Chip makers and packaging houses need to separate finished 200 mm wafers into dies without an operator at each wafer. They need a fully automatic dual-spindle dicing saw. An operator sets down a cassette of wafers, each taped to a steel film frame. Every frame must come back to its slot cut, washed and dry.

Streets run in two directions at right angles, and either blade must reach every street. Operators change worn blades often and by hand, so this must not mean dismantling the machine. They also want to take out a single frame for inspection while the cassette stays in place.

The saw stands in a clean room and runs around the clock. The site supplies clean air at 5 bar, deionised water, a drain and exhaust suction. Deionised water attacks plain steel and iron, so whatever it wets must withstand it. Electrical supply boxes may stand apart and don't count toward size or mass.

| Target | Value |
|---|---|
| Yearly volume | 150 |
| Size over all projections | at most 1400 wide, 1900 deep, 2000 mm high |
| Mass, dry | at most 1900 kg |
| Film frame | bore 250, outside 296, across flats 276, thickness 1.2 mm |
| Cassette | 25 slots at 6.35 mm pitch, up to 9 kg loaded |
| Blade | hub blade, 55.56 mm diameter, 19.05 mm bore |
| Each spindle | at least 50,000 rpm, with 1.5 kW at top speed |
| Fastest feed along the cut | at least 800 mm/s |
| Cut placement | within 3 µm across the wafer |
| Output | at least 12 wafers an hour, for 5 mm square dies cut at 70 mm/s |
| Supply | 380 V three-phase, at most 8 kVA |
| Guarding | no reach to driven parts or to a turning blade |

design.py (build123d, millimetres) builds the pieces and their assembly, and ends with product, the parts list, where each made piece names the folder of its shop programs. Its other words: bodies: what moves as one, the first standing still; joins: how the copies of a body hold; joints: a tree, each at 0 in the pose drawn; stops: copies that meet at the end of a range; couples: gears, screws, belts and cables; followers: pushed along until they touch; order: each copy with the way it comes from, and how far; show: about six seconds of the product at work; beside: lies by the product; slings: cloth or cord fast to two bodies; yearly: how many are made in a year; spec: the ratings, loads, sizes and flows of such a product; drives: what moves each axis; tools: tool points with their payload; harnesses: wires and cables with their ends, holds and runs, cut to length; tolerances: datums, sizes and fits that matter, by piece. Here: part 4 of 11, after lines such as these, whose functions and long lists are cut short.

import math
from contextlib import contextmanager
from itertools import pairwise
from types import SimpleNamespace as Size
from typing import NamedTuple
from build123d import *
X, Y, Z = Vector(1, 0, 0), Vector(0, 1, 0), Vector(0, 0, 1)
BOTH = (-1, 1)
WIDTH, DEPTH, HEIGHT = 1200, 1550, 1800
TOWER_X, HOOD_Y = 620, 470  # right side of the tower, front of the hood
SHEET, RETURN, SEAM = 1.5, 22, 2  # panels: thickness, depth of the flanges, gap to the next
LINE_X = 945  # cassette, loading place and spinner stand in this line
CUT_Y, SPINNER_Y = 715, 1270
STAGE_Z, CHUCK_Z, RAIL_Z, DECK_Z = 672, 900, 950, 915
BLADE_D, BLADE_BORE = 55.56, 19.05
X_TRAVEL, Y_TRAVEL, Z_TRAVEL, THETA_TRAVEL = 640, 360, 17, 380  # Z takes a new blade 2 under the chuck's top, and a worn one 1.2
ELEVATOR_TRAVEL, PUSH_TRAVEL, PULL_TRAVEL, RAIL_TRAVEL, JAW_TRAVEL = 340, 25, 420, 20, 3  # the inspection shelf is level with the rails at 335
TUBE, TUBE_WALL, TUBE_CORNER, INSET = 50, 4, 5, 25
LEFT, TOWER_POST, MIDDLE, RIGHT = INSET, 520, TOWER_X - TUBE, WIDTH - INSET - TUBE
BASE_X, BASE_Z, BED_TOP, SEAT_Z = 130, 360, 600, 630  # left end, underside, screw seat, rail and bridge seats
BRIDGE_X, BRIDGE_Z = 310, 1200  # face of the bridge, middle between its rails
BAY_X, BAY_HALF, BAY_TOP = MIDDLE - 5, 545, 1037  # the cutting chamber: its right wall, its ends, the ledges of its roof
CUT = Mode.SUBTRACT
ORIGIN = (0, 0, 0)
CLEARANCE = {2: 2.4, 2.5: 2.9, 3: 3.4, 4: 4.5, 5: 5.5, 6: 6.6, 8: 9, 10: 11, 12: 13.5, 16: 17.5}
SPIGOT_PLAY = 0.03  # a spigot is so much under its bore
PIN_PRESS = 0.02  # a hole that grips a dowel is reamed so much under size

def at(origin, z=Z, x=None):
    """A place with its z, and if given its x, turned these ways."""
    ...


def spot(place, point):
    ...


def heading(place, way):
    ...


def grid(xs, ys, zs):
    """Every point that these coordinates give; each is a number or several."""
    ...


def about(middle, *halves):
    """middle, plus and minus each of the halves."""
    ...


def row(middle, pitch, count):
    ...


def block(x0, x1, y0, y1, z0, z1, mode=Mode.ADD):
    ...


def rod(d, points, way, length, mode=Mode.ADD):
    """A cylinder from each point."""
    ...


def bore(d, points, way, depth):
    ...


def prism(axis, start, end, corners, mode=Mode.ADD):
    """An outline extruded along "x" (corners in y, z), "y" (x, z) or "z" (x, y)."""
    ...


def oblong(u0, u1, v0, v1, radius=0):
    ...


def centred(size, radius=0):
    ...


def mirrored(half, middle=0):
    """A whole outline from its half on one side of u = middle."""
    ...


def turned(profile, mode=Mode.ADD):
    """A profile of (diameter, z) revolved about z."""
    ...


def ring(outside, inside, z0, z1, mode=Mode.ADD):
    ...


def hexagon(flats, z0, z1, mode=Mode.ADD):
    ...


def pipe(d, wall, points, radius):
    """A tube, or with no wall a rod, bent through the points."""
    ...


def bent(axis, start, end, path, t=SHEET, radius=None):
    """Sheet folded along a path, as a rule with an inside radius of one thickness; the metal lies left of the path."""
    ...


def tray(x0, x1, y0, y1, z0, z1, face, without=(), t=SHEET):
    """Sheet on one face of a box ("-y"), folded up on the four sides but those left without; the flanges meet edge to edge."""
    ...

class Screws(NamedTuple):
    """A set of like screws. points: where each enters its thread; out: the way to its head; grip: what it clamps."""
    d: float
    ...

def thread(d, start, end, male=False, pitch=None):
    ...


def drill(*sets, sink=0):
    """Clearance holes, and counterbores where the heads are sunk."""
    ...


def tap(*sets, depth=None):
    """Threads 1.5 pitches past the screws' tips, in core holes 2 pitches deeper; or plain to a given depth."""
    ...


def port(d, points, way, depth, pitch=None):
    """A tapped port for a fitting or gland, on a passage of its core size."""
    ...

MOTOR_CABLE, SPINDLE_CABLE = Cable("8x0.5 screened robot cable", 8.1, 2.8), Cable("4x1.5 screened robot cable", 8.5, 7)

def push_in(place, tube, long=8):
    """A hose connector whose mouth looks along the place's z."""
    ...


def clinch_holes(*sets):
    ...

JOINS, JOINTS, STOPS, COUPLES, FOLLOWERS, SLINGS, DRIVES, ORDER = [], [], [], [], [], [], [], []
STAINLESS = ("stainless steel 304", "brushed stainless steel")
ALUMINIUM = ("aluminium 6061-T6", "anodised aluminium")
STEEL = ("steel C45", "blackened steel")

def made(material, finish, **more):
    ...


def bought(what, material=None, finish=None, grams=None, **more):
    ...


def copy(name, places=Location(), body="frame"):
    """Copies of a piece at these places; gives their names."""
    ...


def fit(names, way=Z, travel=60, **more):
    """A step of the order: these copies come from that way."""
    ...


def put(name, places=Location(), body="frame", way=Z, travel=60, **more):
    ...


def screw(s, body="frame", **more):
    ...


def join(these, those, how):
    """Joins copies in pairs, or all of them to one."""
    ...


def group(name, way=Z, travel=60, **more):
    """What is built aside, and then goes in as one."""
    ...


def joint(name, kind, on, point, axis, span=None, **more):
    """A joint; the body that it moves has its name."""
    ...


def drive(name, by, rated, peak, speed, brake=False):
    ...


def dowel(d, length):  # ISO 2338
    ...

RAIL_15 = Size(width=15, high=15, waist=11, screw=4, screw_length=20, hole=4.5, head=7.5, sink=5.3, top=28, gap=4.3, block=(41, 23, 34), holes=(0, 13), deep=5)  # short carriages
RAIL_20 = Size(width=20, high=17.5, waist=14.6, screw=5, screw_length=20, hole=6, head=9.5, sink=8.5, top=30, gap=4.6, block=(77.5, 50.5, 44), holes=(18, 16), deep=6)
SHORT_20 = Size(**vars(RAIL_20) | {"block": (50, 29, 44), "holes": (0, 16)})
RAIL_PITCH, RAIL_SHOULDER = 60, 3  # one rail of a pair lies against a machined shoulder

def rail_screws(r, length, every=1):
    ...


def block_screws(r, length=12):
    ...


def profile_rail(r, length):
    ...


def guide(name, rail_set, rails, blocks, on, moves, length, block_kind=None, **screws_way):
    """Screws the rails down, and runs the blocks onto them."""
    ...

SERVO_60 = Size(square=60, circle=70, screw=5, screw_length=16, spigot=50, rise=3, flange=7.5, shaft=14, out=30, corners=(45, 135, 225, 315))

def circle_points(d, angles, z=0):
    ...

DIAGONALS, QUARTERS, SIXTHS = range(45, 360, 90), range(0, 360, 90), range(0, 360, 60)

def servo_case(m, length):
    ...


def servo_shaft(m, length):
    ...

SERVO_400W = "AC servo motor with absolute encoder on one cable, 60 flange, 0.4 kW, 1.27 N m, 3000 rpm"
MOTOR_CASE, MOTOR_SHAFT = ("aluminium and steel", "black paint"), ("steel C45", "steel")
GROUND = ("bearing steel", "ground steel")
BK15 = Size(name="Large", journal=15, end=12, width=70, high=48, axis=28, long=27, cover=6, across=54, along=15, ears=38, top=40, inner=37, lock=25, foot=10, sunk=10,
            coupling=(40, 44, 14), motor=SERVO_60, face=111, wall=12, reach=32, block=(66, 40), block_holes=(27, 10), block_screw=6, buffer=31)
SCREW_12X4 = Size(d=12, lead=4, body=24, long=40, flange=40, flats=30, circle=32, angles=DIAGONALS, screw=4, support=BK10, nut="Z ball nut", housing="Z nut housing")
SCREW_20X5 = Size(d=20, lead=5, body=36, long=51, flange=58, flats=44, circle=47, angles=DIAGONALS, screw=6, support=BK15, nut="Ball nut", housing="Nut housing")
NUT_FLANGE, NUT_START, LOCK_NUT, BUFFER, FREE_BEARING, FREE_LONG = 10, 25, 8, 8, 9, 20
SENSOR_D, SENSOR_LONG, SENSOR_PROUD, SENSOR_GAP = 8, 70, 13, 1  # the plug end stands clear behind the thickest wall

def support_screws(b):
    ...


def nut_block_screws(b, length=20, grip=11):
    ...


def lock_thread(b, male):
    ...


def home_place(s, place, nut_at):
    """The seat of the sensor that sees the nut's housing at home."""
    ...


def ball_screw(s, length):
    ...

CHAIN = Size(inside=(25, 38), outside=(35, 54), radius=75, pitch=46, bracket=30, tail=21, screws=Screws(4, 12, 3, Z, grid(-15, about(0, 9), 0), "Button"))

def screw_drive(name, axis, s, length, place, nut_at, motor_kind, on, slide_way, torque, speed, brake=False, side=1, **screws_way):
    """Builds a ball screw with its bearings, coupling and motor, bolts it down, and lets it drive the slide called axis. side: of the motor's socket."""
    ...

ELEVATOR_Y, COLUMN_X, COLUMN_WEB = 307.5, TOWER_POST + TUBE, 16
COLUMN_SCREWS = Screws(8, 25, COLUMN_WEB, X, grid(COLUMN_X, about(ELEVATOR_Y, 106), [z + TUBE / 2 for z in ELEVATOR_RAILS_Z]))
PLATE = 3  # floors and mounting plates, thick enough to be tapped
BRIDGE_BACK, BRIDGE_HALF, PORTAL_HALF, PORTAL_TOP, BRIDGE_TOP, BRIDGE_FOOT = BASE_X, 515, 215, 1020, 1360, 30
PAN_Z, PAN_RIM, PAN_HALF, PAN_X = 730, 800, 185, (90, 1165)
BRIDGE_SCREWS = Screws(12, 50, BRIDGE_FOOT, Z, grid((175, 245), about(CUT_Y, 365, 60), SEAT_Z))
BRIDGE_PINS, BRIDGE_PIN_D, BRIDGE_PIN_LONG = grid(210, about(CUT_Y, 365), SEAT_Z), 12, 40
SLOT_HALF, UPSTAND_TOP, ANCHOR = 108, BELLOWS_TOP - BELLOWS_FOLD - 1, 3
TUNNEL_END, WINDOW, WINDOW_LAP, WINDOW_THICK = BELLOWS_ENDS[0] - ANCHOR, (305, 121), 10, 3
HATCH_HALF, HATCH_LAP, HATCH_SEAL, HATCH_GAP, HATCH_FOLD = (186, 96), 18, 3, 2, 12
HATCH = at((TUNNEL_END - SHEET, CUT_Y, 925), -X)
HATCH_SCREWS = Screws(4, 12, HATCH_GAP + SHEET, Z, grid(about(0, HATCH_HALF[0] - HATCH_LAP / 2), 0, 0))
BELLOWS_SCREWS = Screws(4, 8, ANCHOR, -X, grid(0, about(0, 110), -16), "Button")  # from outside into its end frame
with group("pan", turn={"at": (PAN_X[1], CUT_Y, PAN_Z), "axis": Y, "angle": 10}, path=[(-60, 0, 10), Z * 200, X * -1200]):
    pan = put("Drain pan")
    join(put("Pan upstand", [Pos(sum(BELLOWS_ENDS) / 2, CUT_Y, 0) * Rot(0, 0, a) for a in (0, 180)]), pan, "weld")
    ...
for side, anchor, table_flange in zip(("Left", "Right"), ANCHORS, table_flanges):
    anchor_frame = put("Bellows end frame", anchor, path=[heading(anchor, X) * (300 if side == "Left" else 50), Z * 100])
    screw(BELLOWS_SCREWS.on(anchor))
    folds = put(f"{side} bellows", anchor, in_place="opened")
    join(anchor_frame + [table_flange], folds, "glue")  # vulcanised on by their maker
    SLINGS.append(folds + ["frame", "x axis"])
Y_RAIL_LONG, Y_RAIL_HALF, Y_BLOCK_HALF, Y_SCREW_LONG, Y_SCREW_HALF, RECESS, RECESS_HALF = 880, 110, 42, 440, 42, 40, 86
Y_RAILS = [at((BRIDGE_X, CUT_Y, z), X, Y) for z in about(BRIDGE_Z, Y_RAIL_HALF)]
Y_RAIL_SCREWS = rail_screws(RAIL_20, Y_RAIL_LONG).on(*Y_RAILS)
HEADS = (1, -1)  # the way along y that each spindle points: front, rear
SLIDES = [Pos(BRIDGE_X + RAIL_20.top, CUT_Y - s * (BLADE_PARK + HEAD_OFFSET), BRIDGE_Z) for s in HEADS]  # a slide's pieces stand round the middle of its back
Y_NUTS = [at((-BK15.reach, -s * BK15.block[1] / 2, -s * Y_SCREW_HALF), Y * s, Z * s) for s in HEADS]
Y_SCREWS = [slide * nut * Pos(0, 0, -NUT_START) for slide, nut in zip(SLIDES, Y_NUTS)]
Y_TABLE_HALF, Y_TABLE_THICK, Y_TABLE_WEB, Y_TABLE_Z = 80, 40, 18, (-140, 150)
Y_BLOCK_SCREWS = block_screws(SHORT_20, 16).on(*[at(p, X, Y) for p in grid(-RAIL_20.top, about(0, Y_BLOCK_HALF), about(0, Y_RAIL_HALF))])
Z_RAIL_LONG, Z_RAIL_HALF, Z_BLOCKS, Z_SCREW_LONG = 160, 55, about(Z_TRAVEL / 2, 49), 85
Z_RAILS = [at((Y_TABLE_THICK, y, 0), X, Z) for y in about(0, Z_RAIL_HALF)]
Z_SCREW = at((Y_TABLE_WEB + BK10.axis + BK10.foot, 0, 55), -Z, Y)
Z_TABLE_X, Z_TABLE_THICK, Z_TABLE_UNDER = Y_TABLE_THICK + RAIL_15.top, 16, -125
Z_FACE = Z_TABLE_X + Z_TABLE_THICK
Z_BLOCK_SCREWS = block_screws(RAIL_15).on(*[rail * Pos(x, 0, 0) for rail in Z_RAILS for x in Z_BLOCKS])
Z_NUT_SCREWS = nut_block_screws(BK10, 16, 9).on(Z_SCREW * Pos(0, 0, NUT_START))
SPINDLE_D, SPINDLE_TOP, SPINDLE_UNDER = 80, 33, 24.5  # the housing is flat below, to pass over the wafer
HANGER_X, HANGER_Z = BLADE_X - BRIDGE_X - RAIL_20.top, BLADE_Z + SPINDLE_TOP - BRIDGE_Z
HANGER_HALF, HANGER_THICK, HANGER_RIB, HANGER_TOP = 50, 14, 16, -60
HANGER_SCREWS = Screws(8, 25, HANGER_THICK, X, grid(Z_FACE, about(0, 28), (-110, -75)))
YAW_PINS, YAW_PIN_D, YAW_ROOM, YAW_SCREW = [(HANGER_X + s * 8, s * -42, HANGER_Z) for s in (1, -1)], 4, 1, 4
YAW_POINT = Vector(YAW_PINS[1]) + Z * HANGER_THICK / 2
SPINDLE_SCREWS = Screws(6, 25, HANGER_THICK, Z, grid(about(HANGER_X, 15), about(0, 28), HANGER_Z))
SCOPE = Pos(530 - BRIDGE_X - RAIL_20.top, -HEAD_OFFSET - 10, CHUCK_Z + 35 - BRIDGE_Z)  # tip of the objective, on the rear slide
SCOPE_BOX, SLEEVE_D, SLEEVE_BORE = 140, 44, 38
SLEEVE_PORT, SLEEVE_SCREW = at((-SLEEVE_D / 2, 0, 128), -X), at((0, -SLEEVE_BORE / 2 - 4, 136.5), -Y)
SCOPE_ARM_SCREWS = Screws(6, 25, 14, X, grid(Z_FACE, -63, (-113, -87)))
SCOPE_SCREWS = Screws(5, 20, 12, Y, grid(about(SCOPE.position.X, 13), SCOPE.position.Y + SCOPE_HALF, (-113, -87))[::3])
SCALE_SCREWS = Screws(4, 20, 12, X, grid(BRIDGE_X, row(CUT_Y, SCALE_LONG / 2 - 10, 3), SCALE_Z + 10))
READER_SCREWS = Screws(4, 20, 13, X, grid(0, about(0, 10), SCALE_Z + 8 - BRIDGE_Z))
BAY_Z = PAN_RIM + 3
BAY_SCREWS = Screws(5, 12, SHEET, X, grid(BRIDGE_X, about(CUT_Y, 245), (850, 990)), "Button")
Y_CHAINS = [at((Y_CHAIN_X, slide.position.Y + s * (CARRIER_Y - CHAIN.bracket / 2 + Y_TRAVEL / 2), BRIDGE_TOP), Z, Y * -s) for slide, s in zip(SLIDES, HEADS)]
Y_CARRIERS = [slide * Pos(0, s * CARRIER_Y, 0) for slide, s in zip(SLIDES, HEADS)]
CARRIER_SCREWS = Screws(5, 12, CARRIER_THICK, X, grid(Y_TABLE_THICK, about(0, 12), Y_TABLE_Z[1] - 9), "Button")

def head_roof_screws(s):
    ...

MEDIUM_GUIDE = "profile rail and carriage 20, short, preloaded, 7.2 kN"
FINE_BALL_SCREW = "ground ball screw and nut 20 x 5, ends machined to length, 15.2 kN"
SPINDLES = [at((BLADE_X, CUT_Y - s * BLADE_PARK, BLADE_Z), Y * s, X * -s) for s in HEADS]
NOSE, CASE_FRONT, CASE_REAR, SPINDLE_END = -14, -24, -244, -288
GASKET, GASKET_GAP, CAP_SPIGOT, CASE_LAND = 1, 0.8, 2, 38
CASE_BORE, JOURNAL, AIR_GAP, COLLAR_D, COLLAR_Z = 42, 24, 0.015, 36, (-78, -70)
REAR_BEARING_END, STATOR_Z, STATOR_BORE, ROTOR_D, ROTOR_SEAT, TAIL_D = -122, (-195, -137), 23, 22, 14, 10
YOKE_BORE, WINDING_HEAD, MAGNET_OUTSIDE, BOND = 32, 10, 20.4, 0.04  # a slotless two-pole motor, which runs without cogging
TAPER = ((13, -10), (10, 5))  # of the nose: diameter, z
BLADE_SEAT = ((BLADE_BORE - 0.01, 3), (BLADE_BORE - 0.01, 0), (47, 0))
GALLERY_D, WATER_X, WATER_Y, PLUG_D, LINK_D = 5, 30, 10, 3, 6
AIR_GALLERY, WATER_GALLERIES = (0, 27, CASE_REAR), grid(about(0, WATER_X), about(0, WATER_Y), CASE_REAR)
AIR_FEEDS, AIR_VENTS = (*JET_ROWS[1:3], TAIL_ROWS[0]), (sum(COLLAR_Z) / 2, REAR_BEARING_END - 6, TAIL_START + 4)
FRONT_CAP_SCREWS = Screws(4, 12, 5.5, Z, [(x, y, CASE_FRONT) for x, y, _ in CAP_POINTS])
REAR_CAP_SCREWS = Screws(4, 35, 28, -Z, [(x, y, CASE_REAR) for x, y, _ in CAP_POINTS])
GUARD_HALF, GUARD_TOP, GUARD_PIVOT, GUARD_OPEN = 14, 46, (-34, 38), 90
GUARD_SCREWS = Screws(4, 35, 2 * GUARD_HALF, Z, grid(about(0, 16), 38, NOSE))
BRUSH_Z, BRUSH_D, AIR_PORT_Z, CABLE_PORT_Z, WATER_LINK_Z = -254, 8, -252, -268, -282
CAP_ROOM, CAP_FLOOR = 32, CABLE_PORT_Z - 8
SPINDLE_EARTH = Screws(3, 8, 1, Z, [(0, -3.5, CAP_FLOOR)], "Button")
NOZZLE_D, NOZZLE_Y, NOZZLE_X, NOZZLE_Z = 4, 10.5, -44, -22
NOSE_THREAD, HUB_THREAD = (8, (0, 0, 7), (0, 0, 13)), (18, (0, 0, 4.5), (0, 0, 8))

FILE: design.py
@made("copper winding", "copper")
def make_spindle_winding():
    with BuildPart() as part:
        ring(39, 24.5, STATOR_Z[0] - WINDING_HEAD, STATOR_Z[0])
        ring(YOKE_BORE - 0.06, STATOR_BORE, STATOR_Z[0], STATOR_Z[1] + WINDING_HEAD)
        with Locations((0, 0, sum(STATOR_Z) / 2)), PolarLocations(0, 3, angular_range=180):
            Box(YOKE_BORE, 0.8, STATOR_Z[1] - STATOR_Z[0], mode=CUT)  # between the six phase belts
    return part.part


@made("stainless steel 303", "stainless steel")
def make_spindle_front_cap():
    back = CASE_FRONT + GASKET_GAP
    with BuildPart() as part:
        rod(SPINDLE_D, (0, 0, back), Z, NOSE - back)
        block(*about(0, SPINDLE_D), -SPINDLE_D, -SPINDLE_UNDER, back, NOSE, CUT)
        prism("z", back, NOSE, mirrored([circle_points(SPINDLE_D, [25])[0][:2], (22, GUARD_TOP - 2, 4)]))  # carries the blade cover
        rod(CASE_BORE - SPIGOT_PLAY, (0, 0, back), -Z, CAP_SPIGOT + GASKET_GAP)  # clamps the bearings
        bore(18.2, ORIGIN, -Z, CAP_SPIGOT - CASE_FRONT)  # air that leaves here keeps the water out
        for x in about(0, WATER_X):  # the coolant turns back
            prism("z", back, back + 4, oblong(*about(x, 2.8), *about(0, WATER_Y + 2.8), 2.7), CUT)
        drill(FRONT_CAP_SCREWS, sink=6)
        tap(GUARD_SCREWS, depth=NOSE - CASE_FRONT)
    return part.part

@made(*ALUMINIUM)
def make_spindle_rear_cap():  # the coolant comes in at one upper gallery, crosses between the lower two, and leaves by the other
    face, half = CASE_REAR - GASKET_GAP, SPINDLE_D / 2
    with BuildPart() as part:
        prism("z", SPINDLE_END, face, oblong(-half, half, -SPINDLE_UNDER, SPINDLE_TOP, 3))
        bore(CAP_ROOM, (0, 0, face), -Z, face - CAP_FLOOR)
        tap(SPINDLE_EARTH)
        bore(GALLERY_D, AIR_GALLERY, -Z, CASE_REAR - AIR_PORT_Z)
        bore(GALLERY_D, WATER_GALLERIES[1::2], -Z, CASE_REAR - CABLE_PORT_Z)
        bore(GALLERY_D, WATER_GALLERIES[::2], -Z, CASE_REAR - WATER_LINK_Z + 2)
        bore(LINK_D, (half, -WATER_Y, WATER_LINK_Z), -X, half + WATER_X)
        port(8, (0, SPINDLE_TOP, AIR_PORT_Z), -Y, 12, pitch=1)
        port(8, grid(about(0, WATER_X), SPINDLE_TOP, CABLE_PORT_Z), -Y, SPINDLE_TOP - WATER_Y + 3, pitch=1)
        port(16, (0, SPINDLE_TOP, CABLE_PORT_Z), -Y, SPINDLE_TOP - 6, pitch=1.5)  # gland of the motor cable
        for s in BOTH:
            bore(BRUSH_D, (s * half, 0, BRUSH_Z), X * -s, 12)
            bore(BRUSH_D - 0.75, (s * half, 0, BRUSH_Z), X * -s, half)
        drill(REAR_CAP_SCREWS, sink=17)
    return part.part


@bought("ribbed sealing plug 6 x 4 for a drilled hole, stainless", "stainless steel", "stainless steel", 0.9)
def make_link_plug():
    with BuildPart() as part:
        rod(LINK_D + 0.15, ORIGIN, -Z, 4)
    return part.part


@bought("cable gland M16 x 1.5 for screened cable 4.5 to 10", "brass", "nickel", 25, threads=[thread(16, ORIGIN, (0, 0, -6), True, 1.5)])
def make_spindle_gland():
    with BuildPart() as part:
        turned([(0, -6), (16, -6), (16, 0), (18, 0), (18, 20, 4), (0, 20)])
        for z in (0, 8):
            hexagon(20, z, z + 5)
        Hole(SPINDLE_CABLE.d / 2)
    return part.part


@bought("carbon brush in a sprung, insulating screw holder M8 x 0.75", "brass and carbon", "black plastic", 6, threads=[thread(BRUSH_D, (30, 0, BRUSH_Z), (39, 0, BRUSH_Z), True, 0.75)])
def make_spindle_brush():
    with BuildPart() as part:
        rod(BRUSH_D, (30, 0, BRUSH_Z), X, 12)
        rod(7, (12, 0, BRUSH_Z), X, 20)
        rod(4, (TAIL_D / 2, 0, BRUSH_Z), X, 10)
        block(41, 42, -0.5, 0.5, *about(BRUSH_Z, 4), CUT)
    return part.part


def blade_flange():  # blade flange for a hub blade, bore 19.05
    with BuildPart() as part:
        turned([*TAPER, (10, 8), (17, 8), (18, 7.5), (18, 4.5), (16.8, 4.5), (16.8, 3), *BLADE_SEAT, (47, -2), (25, -5), (20, -10)])
    return part.part


@made("stainless steel 17-4PH", "ground steel", threads=[thread(*HUB_THREAD, True, 0.75)])
def make_blade_flange():
    return blade_flange()


@made("stainless steel 17-4PH", "ground steel", threads=[thread(*HUB_THREAD, True, 0.75)])
def make_left_hand_blade_flange():
    return blade_flange()


def pin_nut(outside, d, z0, z1):
    with BuildPart() as part:
        ring(outside, d, z0, z1)
        bore(2, circle_points((outside + d) / 2, QUARTERS, z1), -Z, 2.5)  # for the pin spanner
    return part.part


FLANGE_NUT, BLADE_NUT = (16, 8, 8, 13), (30, 18, 4, 8)  # outside, thread, from, to


@made("stainless steel 303", "stainless steel", threads=[thread(8, (0, 0, 8), (0, 0, 13), False, 1)])
def make_flange_nut():
    return pin_nut(*FLANGE_NUT)


@made("stainless steel 303", "stainless steel", threads=[thread(8, (0, 0, 8), (0, 0, 13), False, 1)])
def make_left_hand_flange_nut():
    return pin_nut(*FLANGE_NUT)


@made("stainless steel 303", "stainless steel", threads=[thread(18, (0, 0, 4), (0, 0, 8), False, 0.75)])
def make_blade_nut():
    return pin_nut(*BLADE_NUT)


@made("stainless steel 303", "stainless steel", threads=[thread(18, (0, 0, 4), (0, 0, 8), False, 0.75)])
def make_left_hand_blade_nut():
    return pin_nut(*BLADE_NUT)


@bought("hub blade 55.56 x 19.05, diamond in nickel on aluminium", "aluminium", "aluminium", 12)
def make_hub_blade():
    with BuildPart() as part:
        turned([(BLADE_BORE, 0), (BLADE_D, 0), (BLADE_D, 0.1), (54, 0.1), (48, 2), (32, 4), (BLADE_BORE, 4)])
    return part.part


# the blade cover's pieces stand round the blade's centre, on the machine's axes
GUARDS = [Pos(s.position) for s in SPINDLES]
PIVOT_POINT = (GUARD_PIVOT[0], -GUARD_HALF, GUARD_PIVOT[1])
TONGUE, SPLIT_X = 5, -26
DETECTOR_SCREWS, DETECTOR_RANGE = Screws(3, 12, 7, Z, grid(about(0, 8), 0, GUARD_TOP)), [-1, 6]  # down as the blade wears, up to change it
ELBOW_MOUTH = at((12, 0, 9), X)
SPRAY_X, SOCKET_Z, NOZZLE_BEND, NOZZLE_WALL, NOZZLE_FLAT = 35, -6, 8, 0.5, 3
DETENT_R, DETENT_BALL, DETENT_HOLE, DETENT_STROKE = 5.5, 2.5, 2, 0.8
DETENT = at((GUARD_PIVOT[0], -TONGUE, GUARD_PIVOT[1] - DETENT_R), Y)
COOLING_INLET, SPRAY_INLET = (-52, 0, 14), (SPRAY_X, 0, GUARD_TOP)
COOLING_PATH = [(NOZZLE_X, 0, SOCKET_Z + 2), (NOZZLE_X, 0, NOZZLE_Z), (20, 0, NOZZLE_Z)]
SPRAY_PATH = [(SPRAY_X, 0, SOCKET_Z + 2), (SPRAY_X, 0, NOZZLE_Z), (21, 0, NOZZLE_Z)]
COOLING_JETS, COOLING_JET_D = row(-4, 6, 5), 0.8


@made(*ALUMINIUM)
def make_blade_cover():
    px, pz = GUARD_PIVOT
    reach = SPLIT_X - px
    with BuildPart() as part:
        prism("y", *about(0, GUARD_HALF), [(SPLIT_X, 20), (20, 20), (20, SOCKET_Z - 4), (41, SOCKET_Z - 4), (41, GUARD_TOP, 2), (SPLIT_X, GUARD_TOP)])
        bore(BLADE_D + 5, (0, -GUARD_HALF, 0), Y, 2 * GUARD_HALF)
        prism("y", *about(0, TONGUE - 0.05), [(SPLIT_X, pz - reach), (px - reach, pz - reach, reach - 0.1), (px - reach, GUARD_TOP, reach - 0.1), (SPLIT_X, GUARD_TOP)])
        bore(4 - PIN_PRESS, PIVOT_POINT, Y, 2 * GUARD_HALF)
        bore(DETENT_HOLE, [(px, -TONGUE, pz - DETENT_R), (px - DETENT_R, -TONGUE, pz)], Y, 2 * TONGUE)  # the arm's detent, shut and open
        prism("z", 20, GUARD_TOP, oblong(-3.5, 3.5, -9.5, 9.5, 3), CUT)  # for the detector's prongs
        bore(CLEARANCE[4], grid(about(0, 16), -GUARD_HALF, 38), Y, 2 * GUARD_HALF)
        port(5, (SPRAY_X, 0, GUARD_TOP), -Z, 38)
        bore(3, (SPRAY_X, 0, GUARD_TOP), -Z, 60)
        bore(NOZZLE_D + 0.1, (SPRAY_X, 0, SOCKET_Z + 2), -Z, 10)
        tap(DETECTOR_SCREWS)
    return part.part


@made(*ALUMINIUM)
def make_nozzle_arm():  # swings up for a blade change; shut and open it bears on the cover
    px, pz = GUARD_PIVOT
    reach = SPLIT_X - px
    with BuildPart() as part:
        prism("y", *about(0, GUARD_HALF), [(SPLIT_X, 20), (-34, 8, 6), (-34, SOCKET_Z - 4), (-52, SOCKET_Z - 4, 2), (-52, 0, 3.2), (-60, 0), (-60, 4), (-52, 4, 3.2), (-52, 20), (-48, pz + reach, 2), (SPLIT_X, pz + reach, reach)])
        prism("z", pz - reach - 1, GUARD_TOP, oblong(px - reach - 3, 0, -TONGUE, TONGUE, 3.2), CUT)
        bore(4.05, PIVOT_POINT, Y, 2 * GUARD_HALF)
        bore(4, DETENT.position, -Y, GUARD_HALF)  # M4
        bore(NOZZLE_D + 0.1, grid(NOZZLE_X, about(0, NOZZLE_Y), SOCKET_Z + 2), -Z, 10)
        bore(3.5, grid(NOZZLE_X, about(0, NOZZLE_Y), COOLING_INLET[2] + 2), -Z, 22)
        port(5, COOLING_INLET, X, 10)
        bore(PLUG_D, (NOZZLE_X, -GUARD_HALF, COOLING_INLET[2]), Y, GUARD_HALF + NOZZLE_Y)  # feeds both nozzles; plugged at its mouth
    return part.part


PLUNGER = "ball plunger M4 x 9, slot, stainless, 4 to 9 N"
DETENT_SUNK = math.sqrt(DETENT_BALL ** 2 - DETENT_HOLE ** 2) / 2 - 0.05  # the ball's centre behind the nose, as it lies in a hole


@bought(PLUNGER, "stainless steel", "stainless steel", 0.7, threads=[thread(4, (0, 0, TONGUE - GUARD_HALF), ORIGIN, True)])
def make_ball_plunger():
    with BuildPart() as part:
        turned([(0, -9), (3.4, -9), (4, -8.7), (4, -0.3), (3.4, 0), (DETENT_BALL - 0.03, 0), (DETENT_BALL - 0.03, -0.15), (DETENT_BALL + 0.1, -0.15), (DETENT_BALL + 0.1, -5.5), (0, -5.5)])
        block(-2, 2, -0.3, 0.3, -9, -8.3, CUT)
    return part.part


@bought(PLUNGER, "hardened stainless steel", "ground steel", 0.06)
def make_plunger_ball():
    with BuildPart() as part, Locations((0, 0, -DETENT_SUNK)):
        Sphere(DETENT_BALL / 2)
    return part.part


@bought("ISO2338 4x28")
def make_long_dowel_pin():
    return dowel(4, 2 * GUARD_HALF)


def cooling_nozzle(to_blade):
    """A tube beside the blade with a row of jets; its end is pressed shut."""
    end, wide = COOLING_PATH[-1][0], math.pi * (NOZZLE_D - NOZZLE_WALL) / 2 + NOZZLE_WALL
    flat, neck = (Plane.YZ.offset(x).shift_origin((x, 0, NOZZLE_Z)) for x in (end - NOZZLE_FLAT, end - NOZZLE_FLAT - 1.2 * NOZZLE_D))
    with BuildPart() as part:
        pipe(NOZZLE_D, NOZZLE_WALL, [*COOLING_PATH[:2], neck.origin], NOZZLE_BEND)
        with BuildSketch(flat) as shut:
            Rectangle(wide, 2 * NOZZLE_WALL)
        extrude(amount=NOZZLE_FLAT)
        with BuildSketch(neck) as tube:
            Circle(NOZZLE_D / 2)
        loft([tube.sketch, shut.sketch])
        bore(COOLING_JET_D, grid(COOLING_JETS, 0, NOZZLE_Z), to_blade, NOZZLE_D)
    return part.part


@made("stainless steel 304", "stainless steel")
def make_front_cooling_nozzle():
    return cooling_nozzle(Y)


@made("stainless steel 304", "stainless steel")
def make_rear_cooling_nozzle():
    return cooling_nozzle(-Y)


@made("stainless steel 304", "stainless steel")
def make_spray_nozzle():
    with BuildPart() as part:
        pipe(NOZZLE_D, NOZZLE_WALL, SPRAY_PATH, NOZZLE_BEND)
    return part.part


@bought("swivel elbow push-in fitting M5 for 6 mm tube, stainless", "stainless steel", "stainless steel", 7, threads=[thread(5, ORIGIN, (0, 0, -4), True)])
def make_water_elbow():
    with BuildPart() as part:
        rod(5, ORIGIN, -Z, 4)
        hexagon(8, 0, 3)
        rod(8, ORIGIN, Z, 13)
        push_in(ELBOW_MOUTH, 6, 11)
        bore(3, (0, 0, -4), Z, 14)
    return part.part


DETECTOR = "blade breakage detector, optical fork on a self-locking screw slide with a knurled knob, with amplifier and lead, 24 V"


@bought(DETECTOR, "stainless steel", "black plastic", 18)
def make_breakage_detector():
    with BuildPart() as part:
        prism("z", GUARD_TOP, GUARD_TOP + 7, oblong(-12, 24, -11, 11, 2))
        rod(3, (0, 0, GUARD_TOP), Z, 26)  # screw
        rod(10, (0, 0, GUARD_TOP + 7 + 6 + DETECTOR_RANGE[1] - DETECTOR_RANGE[0]), Z, 6)  # knob
        bore(3.6, grid(0, about(0, 7), GUARD_TOP), Z, 7)
        drill(DETECTOR_SCREWS)
    return part.part


@bought(DETECTOR, "stainless steel", "stainless steel", 8)
def make_detector_fork():
    yoke = GUARD_TOP + 7 - DETECTOR_RANGE[0]
    with BuildPart() as part:
        prism("z", yoke, yoke + 6, oblong(-4, 4, -11, 11, 2))
        rod(3.5, grid(0, about(0, 7), yoke), -Z, yoke - BLADE_D / 2 + 1.3)
        bore(3.1, (0, 0, yoke), Z, 6)
    return part.part


# ---------------------------------------------------------------- walls and roof of the cutting chamber
# The chamber is shut but for the chuck's doorway. The exhaust draws its air in there, over the blades, along the pan and through the closed sump.
TUNNEL_TOP, DOORWAY_HALF, DOORWAY_TOP = PORTAL_TOP - 10, PAN_HALF - 8, CHUCK_Z + 10
# The heads hang through a slot in the roof, which a plate on each Y table and three flat bellows cover; lengths count from a slide's middle toward its blade.
ROOF_SLOT, ROOF_COVER, ROOF_HIGH, ROOF_PLAY, ROOF_FOLDS = (422, 553), (410, 563), 18, 1, 16
HEAD_ROOF_BACK, HEAD_ROOF_FRONT, HOSE_SLOT = -158, {1: 70, -1: 170}, (426, 524, -151, -100)
ROOF_SPANS = [(CUT_Y - BAY_HALF + SHEET, SLIDES[0].position.Y + HEAD_ROOF_BACK), (SLIDES[0].position.Y + HEAD_ROOF_FRONT[1], SLIDES[1].position.Y - HEAD_ROOF_FRONT[-1]),
              (SLIDES[1].position.Y - HEAD_ROOF_BACK, CUT_Y + BAY_HALF - SHEET)]


def bay_room():
    """Trims a side wall to the inside of the two bays, to which it is seal-welded."""
    prism("x", BRIDGE_X, BAY_X, oblong(*about(CUT_Y, BAY_HALF - SHEET), BAY_Z + SHEET, BAY_TOP + ROOF_HIGH, SHEET), Mode.INTERSECT)


def hatch_opening(place):
    with BuildSketch(Plane(place)) as opening:
        RectangleRounded(*[2 * (half - HATCH_LAP) for half in HATCH_HALF], 10)
    extrude(opening.sketch, amount=HATCH_SEAL, both=True, mode=CUT)


@made(*STAINLESS)
def make_splash_tunnel():
    a, b = about(CUT_Y, PAN_HALF)
    with BuildPart() as part:
        bent("x", TUNNEL_END, BRIDGE_X, [(a, PAN_RIM - 24), (a, TUNNEL_TOP), (b, TUNNEL_TOP), (b, PAN_RIM - 24)])
    return part.part


@made(*STAINLESS)
def make_tunnel_end():  # it hangs into the pan as a baffle: water and mist pass under it
    inside, outside = PAN_HALF - SHEET - 0.2, PAN_HALF + SHEET
    with BuildPart() as part:
        prism("x", TUNNEL_END - SHEET, TUNNEL_END, mirrored([(inside, PAN_RIM - 30), (inside, PAN_RIM), (outside, PAN_RIM), (outside, HATCH.position.Z + HATCH_HALF[1], 2 * SHEET)], CUT_Y))
        hatch_opening(HATCH)
        clinch_holes(HATCH_SCREWS.on(HATCH))
        bore(9, BELLOWS_SCREWS.on(ANCHORS[0]).points, -X, ANCHOR + SHEET)  # the bellows' anchor shuts these
    return part.part


@made("acrylic", "clear")
def make_window_pane():  # bedded in silicone, on the chamber's hatch and door and in the utility flap
    with BuildPart() as part:
        prism("z", 0, WINDOW_THICK, centred([v + 2 * WINDOW_LAP for v in WINDOW], 3))
    return part.part


@made(*STAINLESS)
def make_splash_wall():
    with BuildPart() as part:
        bent("y", *about(CUT_Y, BAY_HALF - SHEET), [(ROOF_SLOT[0], BAY_TOP), (BRIDGE_X, BAY_TOP), (BRIDGE_X, BAY_Z + SHEET)])
        bay_room()
        prism("x", BRIDGE_X, BRIDGE_X + SHEET, oblong(*about(CUT_Y, DOORWAY_HALF), PAN_Z, TUNNEL_TOP - 8, 3), CUT)
        drill(BAY_SCREWS)
    return part.part


@made(*STAINLESS)
def make_doorway_wall():
    with BuildPart() as part:
        bent("y", *about(CUT_Y, BAY_HALF - SHEET), [(BAY_X, BAY_Z + SHEET), (BAY_X, BAY_TOP), (ROOF_SLOT[1], BAY_TOP)])
        bay_room()
        prism("x", BAY_X - SHEET, BAY_X, oblong(*about(CUT_Y, DOORWAY_HALF), PAN_Z, DOORWAY_TOP, 3), CUT)
    return part.part


@made(*STAINLESS)
def make_splash_bay():  # floor and end of the chamber in one bend, round the chamber's middle; the floor spills into the pan
    with BuildPart() as part:
        bent("x", *about(0, (BAY_X - BRIDGE_X) / 2), [(DOORWAY_HALF, BAY_Z), (BAY_HALF, BAY_Z), (BAY_HALF, BAY_TOP + ROOF_HIGH)])
    return part.part


@made(*STAINLESS)
def make_chamber_hatch():  # its folded edges keep the gasket pressed between the two screws
    half, rim = HATCH_HALF[1], HATCH_GAP + HATCH_FOLD
    with BuildPart() as part:
        bent("x", *about(0, HATCH_HALF[0]), [(-half, rim), (-half, HATCH_GAP), (half, HATCH_GAP), (half, rim)])
        prism("z", 0, rim, centred(WINDOW, 10), CUT)
        drill(HATCH_SCREWS)
    return part.part


@made("foam", "black rubber")
def make_hatch_gasket():  # closed-cell EPDM, squeezed by a third
    with BuildPart() as part:
        prism("z", *about(HATCH_GAP / 2, HATCH_SEAL / 2), oblong(*about(0, HATCH_HALF[0]), *about(0, HATCH_HALF[1]), 6))
        hatch_opening(Location())
        drill(HATCH_SCREWS.on(Pos(0, 0, -1)))
    return part.part


@bought(f"knurled thumb screw M{HATCH_SCREWS.d} x {HATCH_SCREWS.length}, with collar, head 16 x 9.5", "stainless steel", "stainless steel", 8, threads=[thread(HATCH_SCREWS.d, ORIGIN, (0, 0, -HATCH_SCREWS.length), True)])
def make_thumb_screw():
    d, long = HATCH_SCREWS[:2]
    with BuildPart() as part:
        turned([(0, -long), (d - 1, -long), (d, 0.5 - long), (d, 0), (8, 0), (8, 6), (16, 6), (16, 9.5, 0.5), (0, 9.5)])
    return part.part


def head_roof(s):
    """In the frame of its slide: a plate turned up at both ends for the bellows, notched round the hanger."""
    x, z = SLIDES[0].position.X, BAY_TOP - BRIDGE_Z
    ends = sorted((s * HEAD_ROOF_BACK, s * HEAD_ROOF_FRONT[s]))
    notch = [(0, Y_TABLE_HALF - 2), (Z_FACE + 1.5, Y_TABLE_HALF - 2, 1), (Z_FACE + 1.5, HANGER_HALF + 1), (Z_FACE + 20, HANGER_HALF + 1, 1), (Z_FACE + 20, HANGER_RIB / 2 + 1), (HANGER_X + 3, HANGER_RIB / 2 + 1, 1)]
    with BuildPart() as part:
        tray(ROOF_COVER[0] - x, ROOF_COVER[1] - x, *ends, z + ROOF_PLAY, z + ROOF_HIGH, "-z", ["-x", "+x"])
        prism("z", z, z + ROOF_HIGH, notch + [(u, -v, *r) for u, v, *r in notch[::-1]], CUT)
        prism("z", z, z + ROOF_HIGH, oblong(HOSE_SLOT[0] - x, HOSE_SLOT[1] - x, *sorted(s * v for v in HOSE_SLOT[2:]), 8), CUT)
        if s < 0:
            bore(SLEEVE_D + 2, SCOPE.position, Z, SCOPE_BOX)
    return part.part


@made(*STAINLESS)
def make_front_head_roof():
    return head_roof(1)


@made(*STAINLESS)
def make_rear_head_roof():
    return head_roof(-1)


@made(*STAINLESS)
def make_head_roof_bracket():
    foot, top, toe = BAY_TOP + ROOF_PLAY + SHEET - BRIDGE_Z, 10 - Y_RAIL_HALF, ROOF_SLOT[1] - SLIDES[0].position.X
    with BuildPart() as part:
        prism("y", *about(0, PLATE / 2), [(2, foot, 2), (toe, foot), (toe, foot + 8, 2), (Z_FACE, foot + 14), (Y_TABLE_THICK, top, 4), (2, top, 2)])
        drill(head_roof_screws(1).on(Pos(0, Y_TABLE_HALF + PLATE / 2, 0)))
    return part.part


def roof_bellows(length):
    """Flat folds along y, between two clips that hook over the upturned sheets and grip them."""
    wall, clip = 1.2, 0.6
    step = (length - 2 * wall) / (2 * ROOF_FOLDS)
    deep = math.sqrt((ROOF_HIGH - wall) ** 2 - step ** 2)
    folds = [(wall + k * step, deep * (1 - k % 2)) for k in range(2 * ROOF_FOLDS + 1)]
    with BuildPart() as part:
        prism("x", *ROOF_COVER, folds + [(y, z + wall) for y, z in folds[::-1]])
        for y, s in ((0, 1), (length, -1)):
            block(*ROOF_COVER, y - s * (SHEET + clip), y + s * wall, ROOF_PLAY + 2 * SHEET, ROOF_HIGH + clip)
            block(*ROOF_COVER, y - s * SHEET, y, 0, ROOF_HIGH, CUT)
    return part.part


ROOF_BELLOWS = f"flat bellows way cover {ROOF_COVER[1] - ROOF_COVER[0]} x {ROOF_HIGH}, {ROOF_FOLDS} folds, 46 to 450 long, with guide shoes, and a stainless spring clip along each end"


@bought(ROOF_BELLOWS, "coated polyester fabric", "black rubber", 70, flexible=True)
def make_end_roof_bellows():
    return roof_bellows(ROOF_SPANS[0][1] - ROOF_SPANS[0][0])


@bought(ROOF_BELLOWS, "coated polyester fabric", "black rubber", 70, flexible=True)
def make_middle_roof_bellows():
    return roof_bellows(ROOF_SPANS[1][1] - ROOF_SPANS[1][0])


put("Bridge", travel=HEIGHT - SEAT_Z)  # by crane through the open roof, on its two eyes
screw(BRIDGE_SCREWS)
join(put("Bridge dowel", [Pos(x, y, z - BRIDGE_PIN_LONG / 2) for x, y, z in BRIDGE_PINS]), ["Base-1"], "press")  # once the bridge is square to X
with group("splash walls", path=[X * (RAIL_SHOULDER + 1), Z * 600, X * -100, Y * -1300]):
    bays = put("Splash bay", [Pos((BRIDGE_X + BAY_X) / 2, CUT_Y, 0) * Rot(0, 0, a) for a in (180, 0)])
    for kind in ("Splash wall", "Doorway wall"):
        join(bays, put(kind), "weld")
screw(BAY_SCREWS, path=[X * 130, Z * 400, Y * -DEPTH])
Y_BLOCKS = [slide.position.Y - CUT_Y + y for slide in SLIDES for y in about(0, Y_BLOCK_HALF)]
guide("Y", Y_RAIL_SCREWS, Y_RAILS, Y_BLOCKS, "frame", ["y1 axis"] * 2 + ["y2 axis"] * 2, Y_RAIL_LONG, "Medium rail block", path=[X * 40, Y * -DEPTH])
put("Y scale", way=X)
screw(SCALE_SCREWS)
for k, s in enumerate(HEADS):
    y_axis = f"y{k + 1} axis"
    joint(y_axis, "slide", "frame", SLIDES[k].position, Y * s, [0, Y_TRAVEL])
    screw_drive("Y", y_axis, SCREW_20X5, Y_SCREW_LONG, Y_SCREWS[k], NUT_START, "Medium motor", "frame", Y * s, 0.64, 250, side=-s)

for k, (s, slide, spindle, guard) in enumerate(zip(HEADS, SLIDES, SPINDLES, GUARDS)):
    y_axis, z_axis, rotor, arm, nose = f"y{k + 1} axis", f"z{k + 1} axis", f"spindle {k + 1}", f"nozzle arm {k + 1}", Y * s
    fork, from_outside = f"detector fork {k + 1}", [X * 70, nose * -600]
    threaded = {name: name if s > 0 else f"Left hand {name.lower()}" for name in ("Spindle shaft", "Blade flange", "Flange nut", "Blade nut")}
    with group(f"y table {k + 1}", X):
        put("Y table", slide, y_axis)
        put("Y scale head", slide, y_axis, -X)
        screw(READER_SCREWS.on(slide), y_axis)
    screw(Y_BLOCK_SCREWS.on(slide), y_axis, path=from_outside)
    screw(nut_block_screws(BK15).on(slide * Y_NUTS[k]), y_axis)
    rails = [slide * rail for rail in Z_RAILS]
    guide("Z", rail_screws(RAIL_15, Z_RAIL_LONG).on(*rails), rails, Z_BLOCKS, y_axis, [z_axis] * 2, Z_RAIL_LONG, "Small rail block", path=from_outside)
    joint(z_axis, "slide", y_axis, spot(slide, (Z_TABLE_X, 0, 0)), Z, [-Z_TRAVEL, 0])
    screw_drive("Z", z_axis, SCREW_12X4, Z_SCREW_LONG, slide * Z_SCREW, NUT_START, "Small motor", y_axis, Z, 0.32, 80, True, -s, path=from_outside)
    put("Z table", slide, z_axis, X)
    screw(Z_BLOCK_SCREWS.on(slide), z_axis, path=from_outside)
    screw(Z_NUT_SCREWS.on(slide), z_axis, path=from_outside)
    with group(f"cutting head {k + 1}", path=[(32, 0, 0), (0, 0, 480)]):
        housing = put("Spindle housing", spindle, z_axis)
        join(put("Gallery plug", [spindle * at((0, SPINDLE_TOP, z), Y) for z in AIR_FEEDS], z_axis), housing, "press")
        join(put("Rear air bearing", spindle, z_axis, nose, 160), housing, "press")
        with group(f"stator {k + 1}", -nose, 110):
            stator = put("Spindle stator", spindle, z_axis)
            winding = put("Spindle winding", spindle, z_axis, -nose, 80)
            join(winding, stator, "glue")
        join(stator, housing, "glue")
        join(put("Tail air bearing", spindle, z_axis, -nose), housing, "press")
        put("Thrust spacer", spindle, z_axis, nose, 80)
        with group(f"shaft {k + 1}", nose, 270):
            shaft = put(threaded["Spindle shaft"], spindle, rotor)
            magnet = put("Spindle rotor magnet", spindle, rotor, -nose, 130)
            join(shaft, magnet, "glue")
            join(magnet, put("Rotor sleeve", spindle, rotor, -nose, 130), "press")  # the sleeve is shrunk on, round the magnet
        put("Front air bearing", spindle, z_axis, nose, 100)
        put("Spindle gasket", spindle * Pos(0, 0, CASE_FRONT + GASKET_GAP / 2), z_axis, nose)
        put("Spindle front cap", spindle, z_axis, nose)
        screw(FRONT_CAP_SCREWS.on(spindle), z_axis)
        put("Spindle gasket", spindle * Pos(0, 0, CASE_REAR - GASKET_GAP / 2), z_axis, -nose)
        with group(f"rear cap {k + 1}", -nose):
            cap = put("Spindle rear cap", spindle, z_axis)
            screw(SPINDLE_EARTH.on(spindle), z_axis, path=[nose * 45])
        join(put("Link plug", spindle * at((SPINDLE_D / 2, -WATER_Y, WATER_LINK_Z), X), z_axis, heading(spindle, X), 10), cap, "press")
        screw(REAR_CAP_SCREWS.on(spindle), z_axis)
        put("Spindle gland", spindle * at((0, SPINDLE_TOP, CABLE_PORT_Z), Y), z_axis)
        for turn in (0, 180):
            put("Spindle brush", spindle * Rot(0, 0, turn), z_axis, heading(spindle * Rot(0, 0, turn), X))
        put(threaded["Blade flange"], spindle, rotor, nose)
        put(threaded["Flange nut"], spindle, rotor, nose)
        put("Hub blade", spindle, rotor, nose)
        put(threaded["Blade nut"], spindle, rotor, nose)
        with group(f"blade cover {k + 1}", nose):
            cover = put("Blade cover", guard, z_axis)
            swing = put("Nozzle arm", guard, arm, -X)
            join(put("Gallery plug", guard * at((NOZZLE_X, -GUARD_HALF, COOLING_INLET[2]), -Y), arm, -Y, 5), swing, "press")
            join(put("Long dowel pin", guard * at(PIVOT_POINT, Y), z_axis, nose), cover, "press")
            ball = fit(copy("Ball plunger", guard * DETENT, arm) + copy("Plunger ball", guard * DETENT, f"detent {k + 1}"), -Y, 12)[1:]
        screw(GUARD_SCREWS.on(spindle), z_axis)
        detector = fit(copy("Detector fork", guard, fork) + copy("Breakage detector", guard, z_axis))
        put("Water elbow", guard * at(COOLING_INLET, -X, -nose), arm, -X, 6)
        put("Water elbow", guard * at(SPRAY_INLET, Z, -nose), z_axis, travel=6)
        screw(DETECTOR_SCREWS.on(guard), z_axis)
        join(put("Spray nozzle", guard, z_axis, -Z), cover, "glue")
        for side, y in zip(("Front", "Rear"), about(0, NOZZLE_Y)):
            join(put(f"{side} cooling nozzle", guard * Pos(0, y, 0), arm, -Z), swing, "glue")
        join(put("Long dowel pin", [slide * Pos(x, y, z - 6) for x, y, z in YAW_PINS], z_axis), housing, "press")
        put("Spindle hanger", slide, z_axis)
        for way in (X, -X):
            put("Set screw", slide * at(YAW_POINT + way * (YAW_PIN_D / 2 + 6), way), z_axis, way, 35)
        screw(SPINDLE_SCREWS.on(slide), z_axis)
    screw(HANGER_SCREWS.on(slide), z_axis)
    joint(rotor, "hinge", z_axis, spindle.position, Y)
    drive(rotor, winding + magnet, 0.29, 0.45, 360000)
    joint(arm, "hinge", z_axis, spot(guard, PIVOT_POINT), Y, [0, GUARD_OPEN], holds_by=ball + cover)
    joint(f"detent {k + 1}", "slide", arm, (guard * DETENT).position, -Y, [-0.2, DETENT_STROKE - 0.2])
    FOLLOWERS.append({"joint": f"detent {k + 1}", "between": ball + cover, "toward": -1})
    joint(fork, "slide", z_axis, spot(guard, (0, 0, GUARD_TOP)), Z, DETECTOR_RANGE, holds_by=detector)
    STOPS.extend({"joint": fork, "at": lift, "between": detector} for lift in DETECTOR_RANGE)
    STOPS.extend({"joint": arm, "at": angle, "between": swing + cover} for angle in (0, GUARD_OPEN))
for k, (side, s, slide) in enumerate(zip(("Front", "Rear"), HEADS, SLIDES), 1):
    with group(f"head roof {k}", path=[(4, 0, 3), Z * 400]):
        join(put(f"{side} head roof", slide, f"y{k} axis"), put("Head roof bracket", slide * Pos(0, -s * (Y_TABLE_HALF + PLATE / 2), 0), f"y{k} axis"), "weld")
    screw(head_roof_screws(s).on(slide), f"y{k} axis")
ROOF_ENDS = {"Splash bay-1": "frame", "Front head roof-1": "y1 axis", "Rear head roof-1": "y2 axis", "Splash bay-2": "frame"}
for kind, (start, _), sheets in zip(("End", "Middle", "End"), ROOF_SPANS, pairwise(ROOF_ENDS)):
    folds = put(f"{kind} roof bellows", Pos(0, start, BAY_TOP), ROOF_ENDS[sheets[0]], in_place="opened")
    join(sheets, folds, "clamp")
    SLINGS.append(folds + [ROOF_ENDS[sheet] for sheet in sheets])
with group("microscope", path=[(0.5, 0, 0), (0, 0, 450)]):
    put("Microscope arm", SLIDES[1], "z2 axis")
    put("Microscope", SLIDES[1] * SCOPE, "z2 axis", -Y)
    screw(SCOPE_SCREWS.on(SLIDES[1]), "z2 axis")
    put("Microscope hood", SLIDES[1] * SCOPE, "z2 axis", -Z, 160)
    put("Finger set screw", SLIDES[1] * SCOPE * SLEEVE_SCREW, "z2 axis", -Y, 6)
screw(SCOPE_ARM_SCREWS.on(SLIDES[1]), "z2 axis")
with group("chamber hatch", path=[X * -2, Z * 55, Y * 10, X * -200]):
    hatch = put("Chamber hatch", HATCH)
    join(put("Hatch gasket", HATCH, way=X) + put("Window pane", HATCH * Pos(0, 0, HATCH_SCREWS.grip), way=-X), hatch, "glue")
put("Thumb screw", [HATCH * Pos(x, y, HATCH_SCREWS.grip) for x, y, _ in HATCH_SCREWS.points], way=-X, travel=HATCH_SCREWS.length + 1)
put("Y drag chain", Y_CHAINS)
screw(CHAIN.screws.on(*Y_CHAINS))
for k, carrier in enumerate(Y_CARRIERS):
    with group(f"chain carrier {k + 1}", travel=40):
        join(put("Y chain carrier", carrier, f"y{k + 1} axis"), put("Head loom bar", carrier, f"y{k + 1} axis", X), "weld")
    screw(CARRIER_SCREWS.on(carrier), f"y{k + 1} axis")

# ---------------------------------------------------------------- cassette elevator, but for its stage
COLUMN_HALF, COLUMN_FACE, COLUMN_TOP, STOP_THICK = 122, COLUMN_X + 56, 864.5, 10
ELEVATOR_RAIL_LONG, ELEVATOR_RAIL_HALF, ELEVATOR_SCREW_LONG, ELEVATOR_BLOCKS = 494, 70, ELEVATOR_TRAVEL + 80, (-221, -119)
RIB_FOOT, ARM_ROOT, ARM_SLOT_TOP = 366, (420, 510), 854  # the arms are cranked down, so that they stay in the cover's slots over the whole stroke
ARMS_Y = about(ELEVATOR_Y, ELEVATOR_RAIL_HALF)
ELEVATOR_RAILS = [at((COLUMN_FACE, y, COLUMN_TOP - 0.5 - ELEVATOR_RAIL_LONG / 2), X, Z) for y in ARMS_Y]
ELEVATOR_RAIL_SCREWS = rail_screws(RAIL_20, ELEVATOR_RAIL_LONG).on(*ELEVATOR_RAILS)
ELEVATOR_SCREW = at((COLUMN_X + COLUMN_WEB + BK15.axis + BK15.foot, ELEVATOR_Y, 425), Z, -Y)
CARRIAGE_X = (COLUMN_FACE + RAIL_20.top, COLUMN_FACE + RAIL_20.top + 17)
CARRIAGE_Z = ELEVATOR_RAILS[0].position.Z + sum(ELEVATOR_BLOCKS) / 2
ELEVATOR_BLOCK_SCREWS = block_screws(SHORT_20, 16).on(*[rail * Pos(x, 0, 0) for rail in ELEVATOR_RAILS for x in ELEVATOR_BLOCKS])
ELEVATOR_NUT_SCREWS = nut_block_screws(BK15).on(ELEVATOR_SCREW * Pos(0, 0, NUT_START))
STOP_SCREWS = Screws(5, 12, 4.5, Z, grid(COLUMN_X + 30, ARMS_Y, COLUMN_TOP), "Button")
ELEVATOR_COVER_SCREWS = Screws(4, 8, SHEET, Z, grid(TOWER_X + 7, (200, 395), COLUMN_TOP + STOP_THICK), "Button")
STAGE_X, STAGE_Y, STAGE_THICK, SHELF_Z, STAGE_BAR = (694, 1190), (40, 463), 6, (607, 615), 12
STAGE_UNDER = STAGE_Z - STAGE_THICK
STAGE_ARMS = [Pos(0, y, 0) for y in ARMS_Y]
STAGE_ARM_SCREWS = Screws(5, 20, 11, -X, grid(CARRIAGE_X[1], 0, about(sum(ARM_ROOT) / 2, 33)))
SHELF_SCREWS = Screws(5, 12, 3, Z, grid((740, 1100), 0, SHELF_Z[0]), "Button")
STAGE_BARS = [Pos(x, 260, 0) * Rot(0, 0, 90) for x in (706, 1170)]
BAR_SCREWS = Screws(4, 60, STAGE_Z - 4 - SHELF_Z[1], Z, grid(about(0, 147), 0, SHELF_Z[1]))
REAR_BAR, REAR_BAR_SCREWS = Pos(LINE_X, 454, 0), BAR_SCREWS._replace(points=grid(about(0, 191), 0, SHELF_Z[1]))
STAGE_SCREWS = BAR_SCREWS._replace(points=BAR_SCREWS.on(*STAGE_BARS).points + REAR_BAR_SCREWS.on(REAR_BAR).points)
LIPS = [Pos(x, STAGE_Y[1], STAGE_Z) for x in about(LINE_X, 125)]
LIP_SCREWS = Screws(3, 8, SHEET, Y, grid(about(0, 45), 0, -STAGE_THICK / 2), "Button")
# what locates a cassette on the stage: the places of each kind, and its screws
LOCATORS = {
    "Cassette guide": ([Pos(LINE_X + s * 155, 183, STAGE_Z) * Rot(0, 0, 90 - s * 90) for s in BOTH], Screws(3, 8, 3, Z, grid(8, about(0, 13), 0), "Button")),
    "Cassette seat": ([Pos(x, 255, STAGE_Z) for x in about(LINE_X, 92)], Screws(3, 8, 3, Z, grid(about(0, 9), -7, 0), "Button")),
    "Cassette stop": ([Pos(x, 288, STAGE_Z) for x in about(LINE_X, 61)], Screws(3, 12, 7, Z, grid(about(0, 6), 0, 0))),
    "Cassette strip": ([Pos(1084, 348, STAGE_Z)], Screws(3, 8, 3, Z, grid(about(0, 48), 0, 0), "Button"))}
CASSETTE_SENSOR, CASSETTE_WINDOW = Pos(803, 222, SHELF_Z[1]), (12, 20)  # it looks up through the stage at the cassette's side wall
CASSETTE_SENSOR_SCREWS = Screws(3, 8, 3, Z, grid(about(0, 10), 0, 0), "Button")


@made(*ALUMINIUM)
def make_elevator_column():
    with BuildPart() as part:
        prism("x", COLUMN_X, COLUMN_X + COLUMN_WEB, mirrored([(37, 310), (37, 360, 8), (COLUMN_HALF, 360, 8), (COLUMN_HALF, COLUMN_TOP)], ELEVATOR_Y))
        for y in ARMS_Y:
            block(COLUMN_X, COLUMN_FACE, *about(y, 15), RIB_FOOT, COLUMN_TOP)
        block(COLUMN_FACE, COLUMN_FACE + RAIL_SHOULDER, ARMS_Y[0] - 15, ARMS_Y[0] - RAIL_20.width / 2, RIB_FOOT, COLUMN_TOP)
        bore(SENSOR_D, home_place(SCREW_20X5, ELEVATOR_SCREW, NUT_START).position, -X, COLUMN_WEB)
        drill(COLUMN_SCREWS)
        tap(ELEVATOR_RAIL_SCREWS, STOP_SCREWS)
        tap(support_screws(BK15).on(ELEVATOR_SCREW), depth=COLUMN_WEB)
    return part.part


ELEVATOR_MOTOR = SERVO_400W + ", brake 1.3 N m"


@bought(MEDIUM_GUIDE, *GROUND, 1092)
def make_elevator_rail():
    return profile_rail(RAIL_20, ELEVATOR_RAIL_LONG)


@bought(FINE_BALL_SCREW, *GROUND, 1070, threads=lock_thread(BK15, True))
def make_elevator_ball_screw():
    return ball_screw(SCREW_20X5, ELEVATOR_SCREW_LONG)


@bought(ELEVATOR_MOTOR, *MOTOR_CASE, 1560)
def make_elevator_motor():
    return servo_case(SERVO_60, 136)


@bought(ELEVATOR_MOTOR, *MOTOR_SHAFT, 190)
def make_elevator_motor_shaft():
    return servo_shaft(SERVO_60, 136)


@made(*ALUMINIUM)
def make_elevator_stop():
    with BuildPart() as part:
        prism("z", COLUMN_TOP, COLUMN_TOP + STOP_THICK, oblong(COLUMN_X + 2, COLUMN_FACE + 16, *about(ELEVATOR_Y, COLUMN_HALF), 3))
        drill(STOP_SCREWS, sink=STOP_THICK)
        tap(ELEVATOR_COVER_SCREWS, depth=STOP_THICK)
    return part.part


@made(*ALUMINIUM)
def make_elevator_carriage():
    with BuildPart() as part:
        prism("x", *CARRIAGE_X, oblong(*about(ELEVATOR_Y, 96), *about(CARRIAGE_Z, 70), 6))
        drill(ELEVATOR_BLOCK_SCREWS, ELEVATOR_NUT_SCREWS, STAGE_ARM_SCREWS.on(*STAGE_ARMS), sink=8)
    return part.part


@made(*STEEL)
def make_stage_arm():
    root, top = CARRIAGE_X[1], SHELF_Z[0]
    with BuildPart() as part:
        prism("y", -5, 5, [(root, ARM_ROOT[0]), (725, ARM_ROOT[0], 20), (790, 540, 40), (1120, top - 25, 5), (1120, top), (STAGE_X[0] + 6, top), (STAGE_X[0] + 6, ARM_ROOT[1], 10), (root, ARM_ROOT[1])])
        tap(STAGE_ARM_SCREWS, SHELF_SCREWS)
    return part.part


@made("aluminium 6061-T6", "#6f746f paint")
def make_inspection_shelf():
    with BuildPart() as part:
        prism("z", *SHELF_Z, oblong(STAGE_X[0] + 6, RIGHT + TUBE + 1, 100, STAGE_Y[1] - 3, 3))
        prism("z", *SHELF_Z, oblong(*about(LINE_X, 15), 112, 400, 5), CUT)
        prism("z", *SHELF_Z, oblong(*about(LINE_X, 22), 435, HOOD_Y, 5), CUT)  # the gripper reaches under a frame here
        bore(8, CASSETTE_SENSOR.position, -Z, 8)  # for its lead
        drill(SHELF_SCREWS.on(*STAGE_ARMS), sink=5)
        tap(STAGE_SCREWS, CASSETTE_SENSOR_SCREWS.on(CASSETTE_SENSOR), depth=8)
    return part.part


def stage_bar(s):
    with BuildPart() as part:
        block(*about(0, s.points[-1][0] + 10), *about(0, STAGE_BAR / 2), SHELF_Z[1], STAGE_UNDER)
        drill(s)
    return part.part
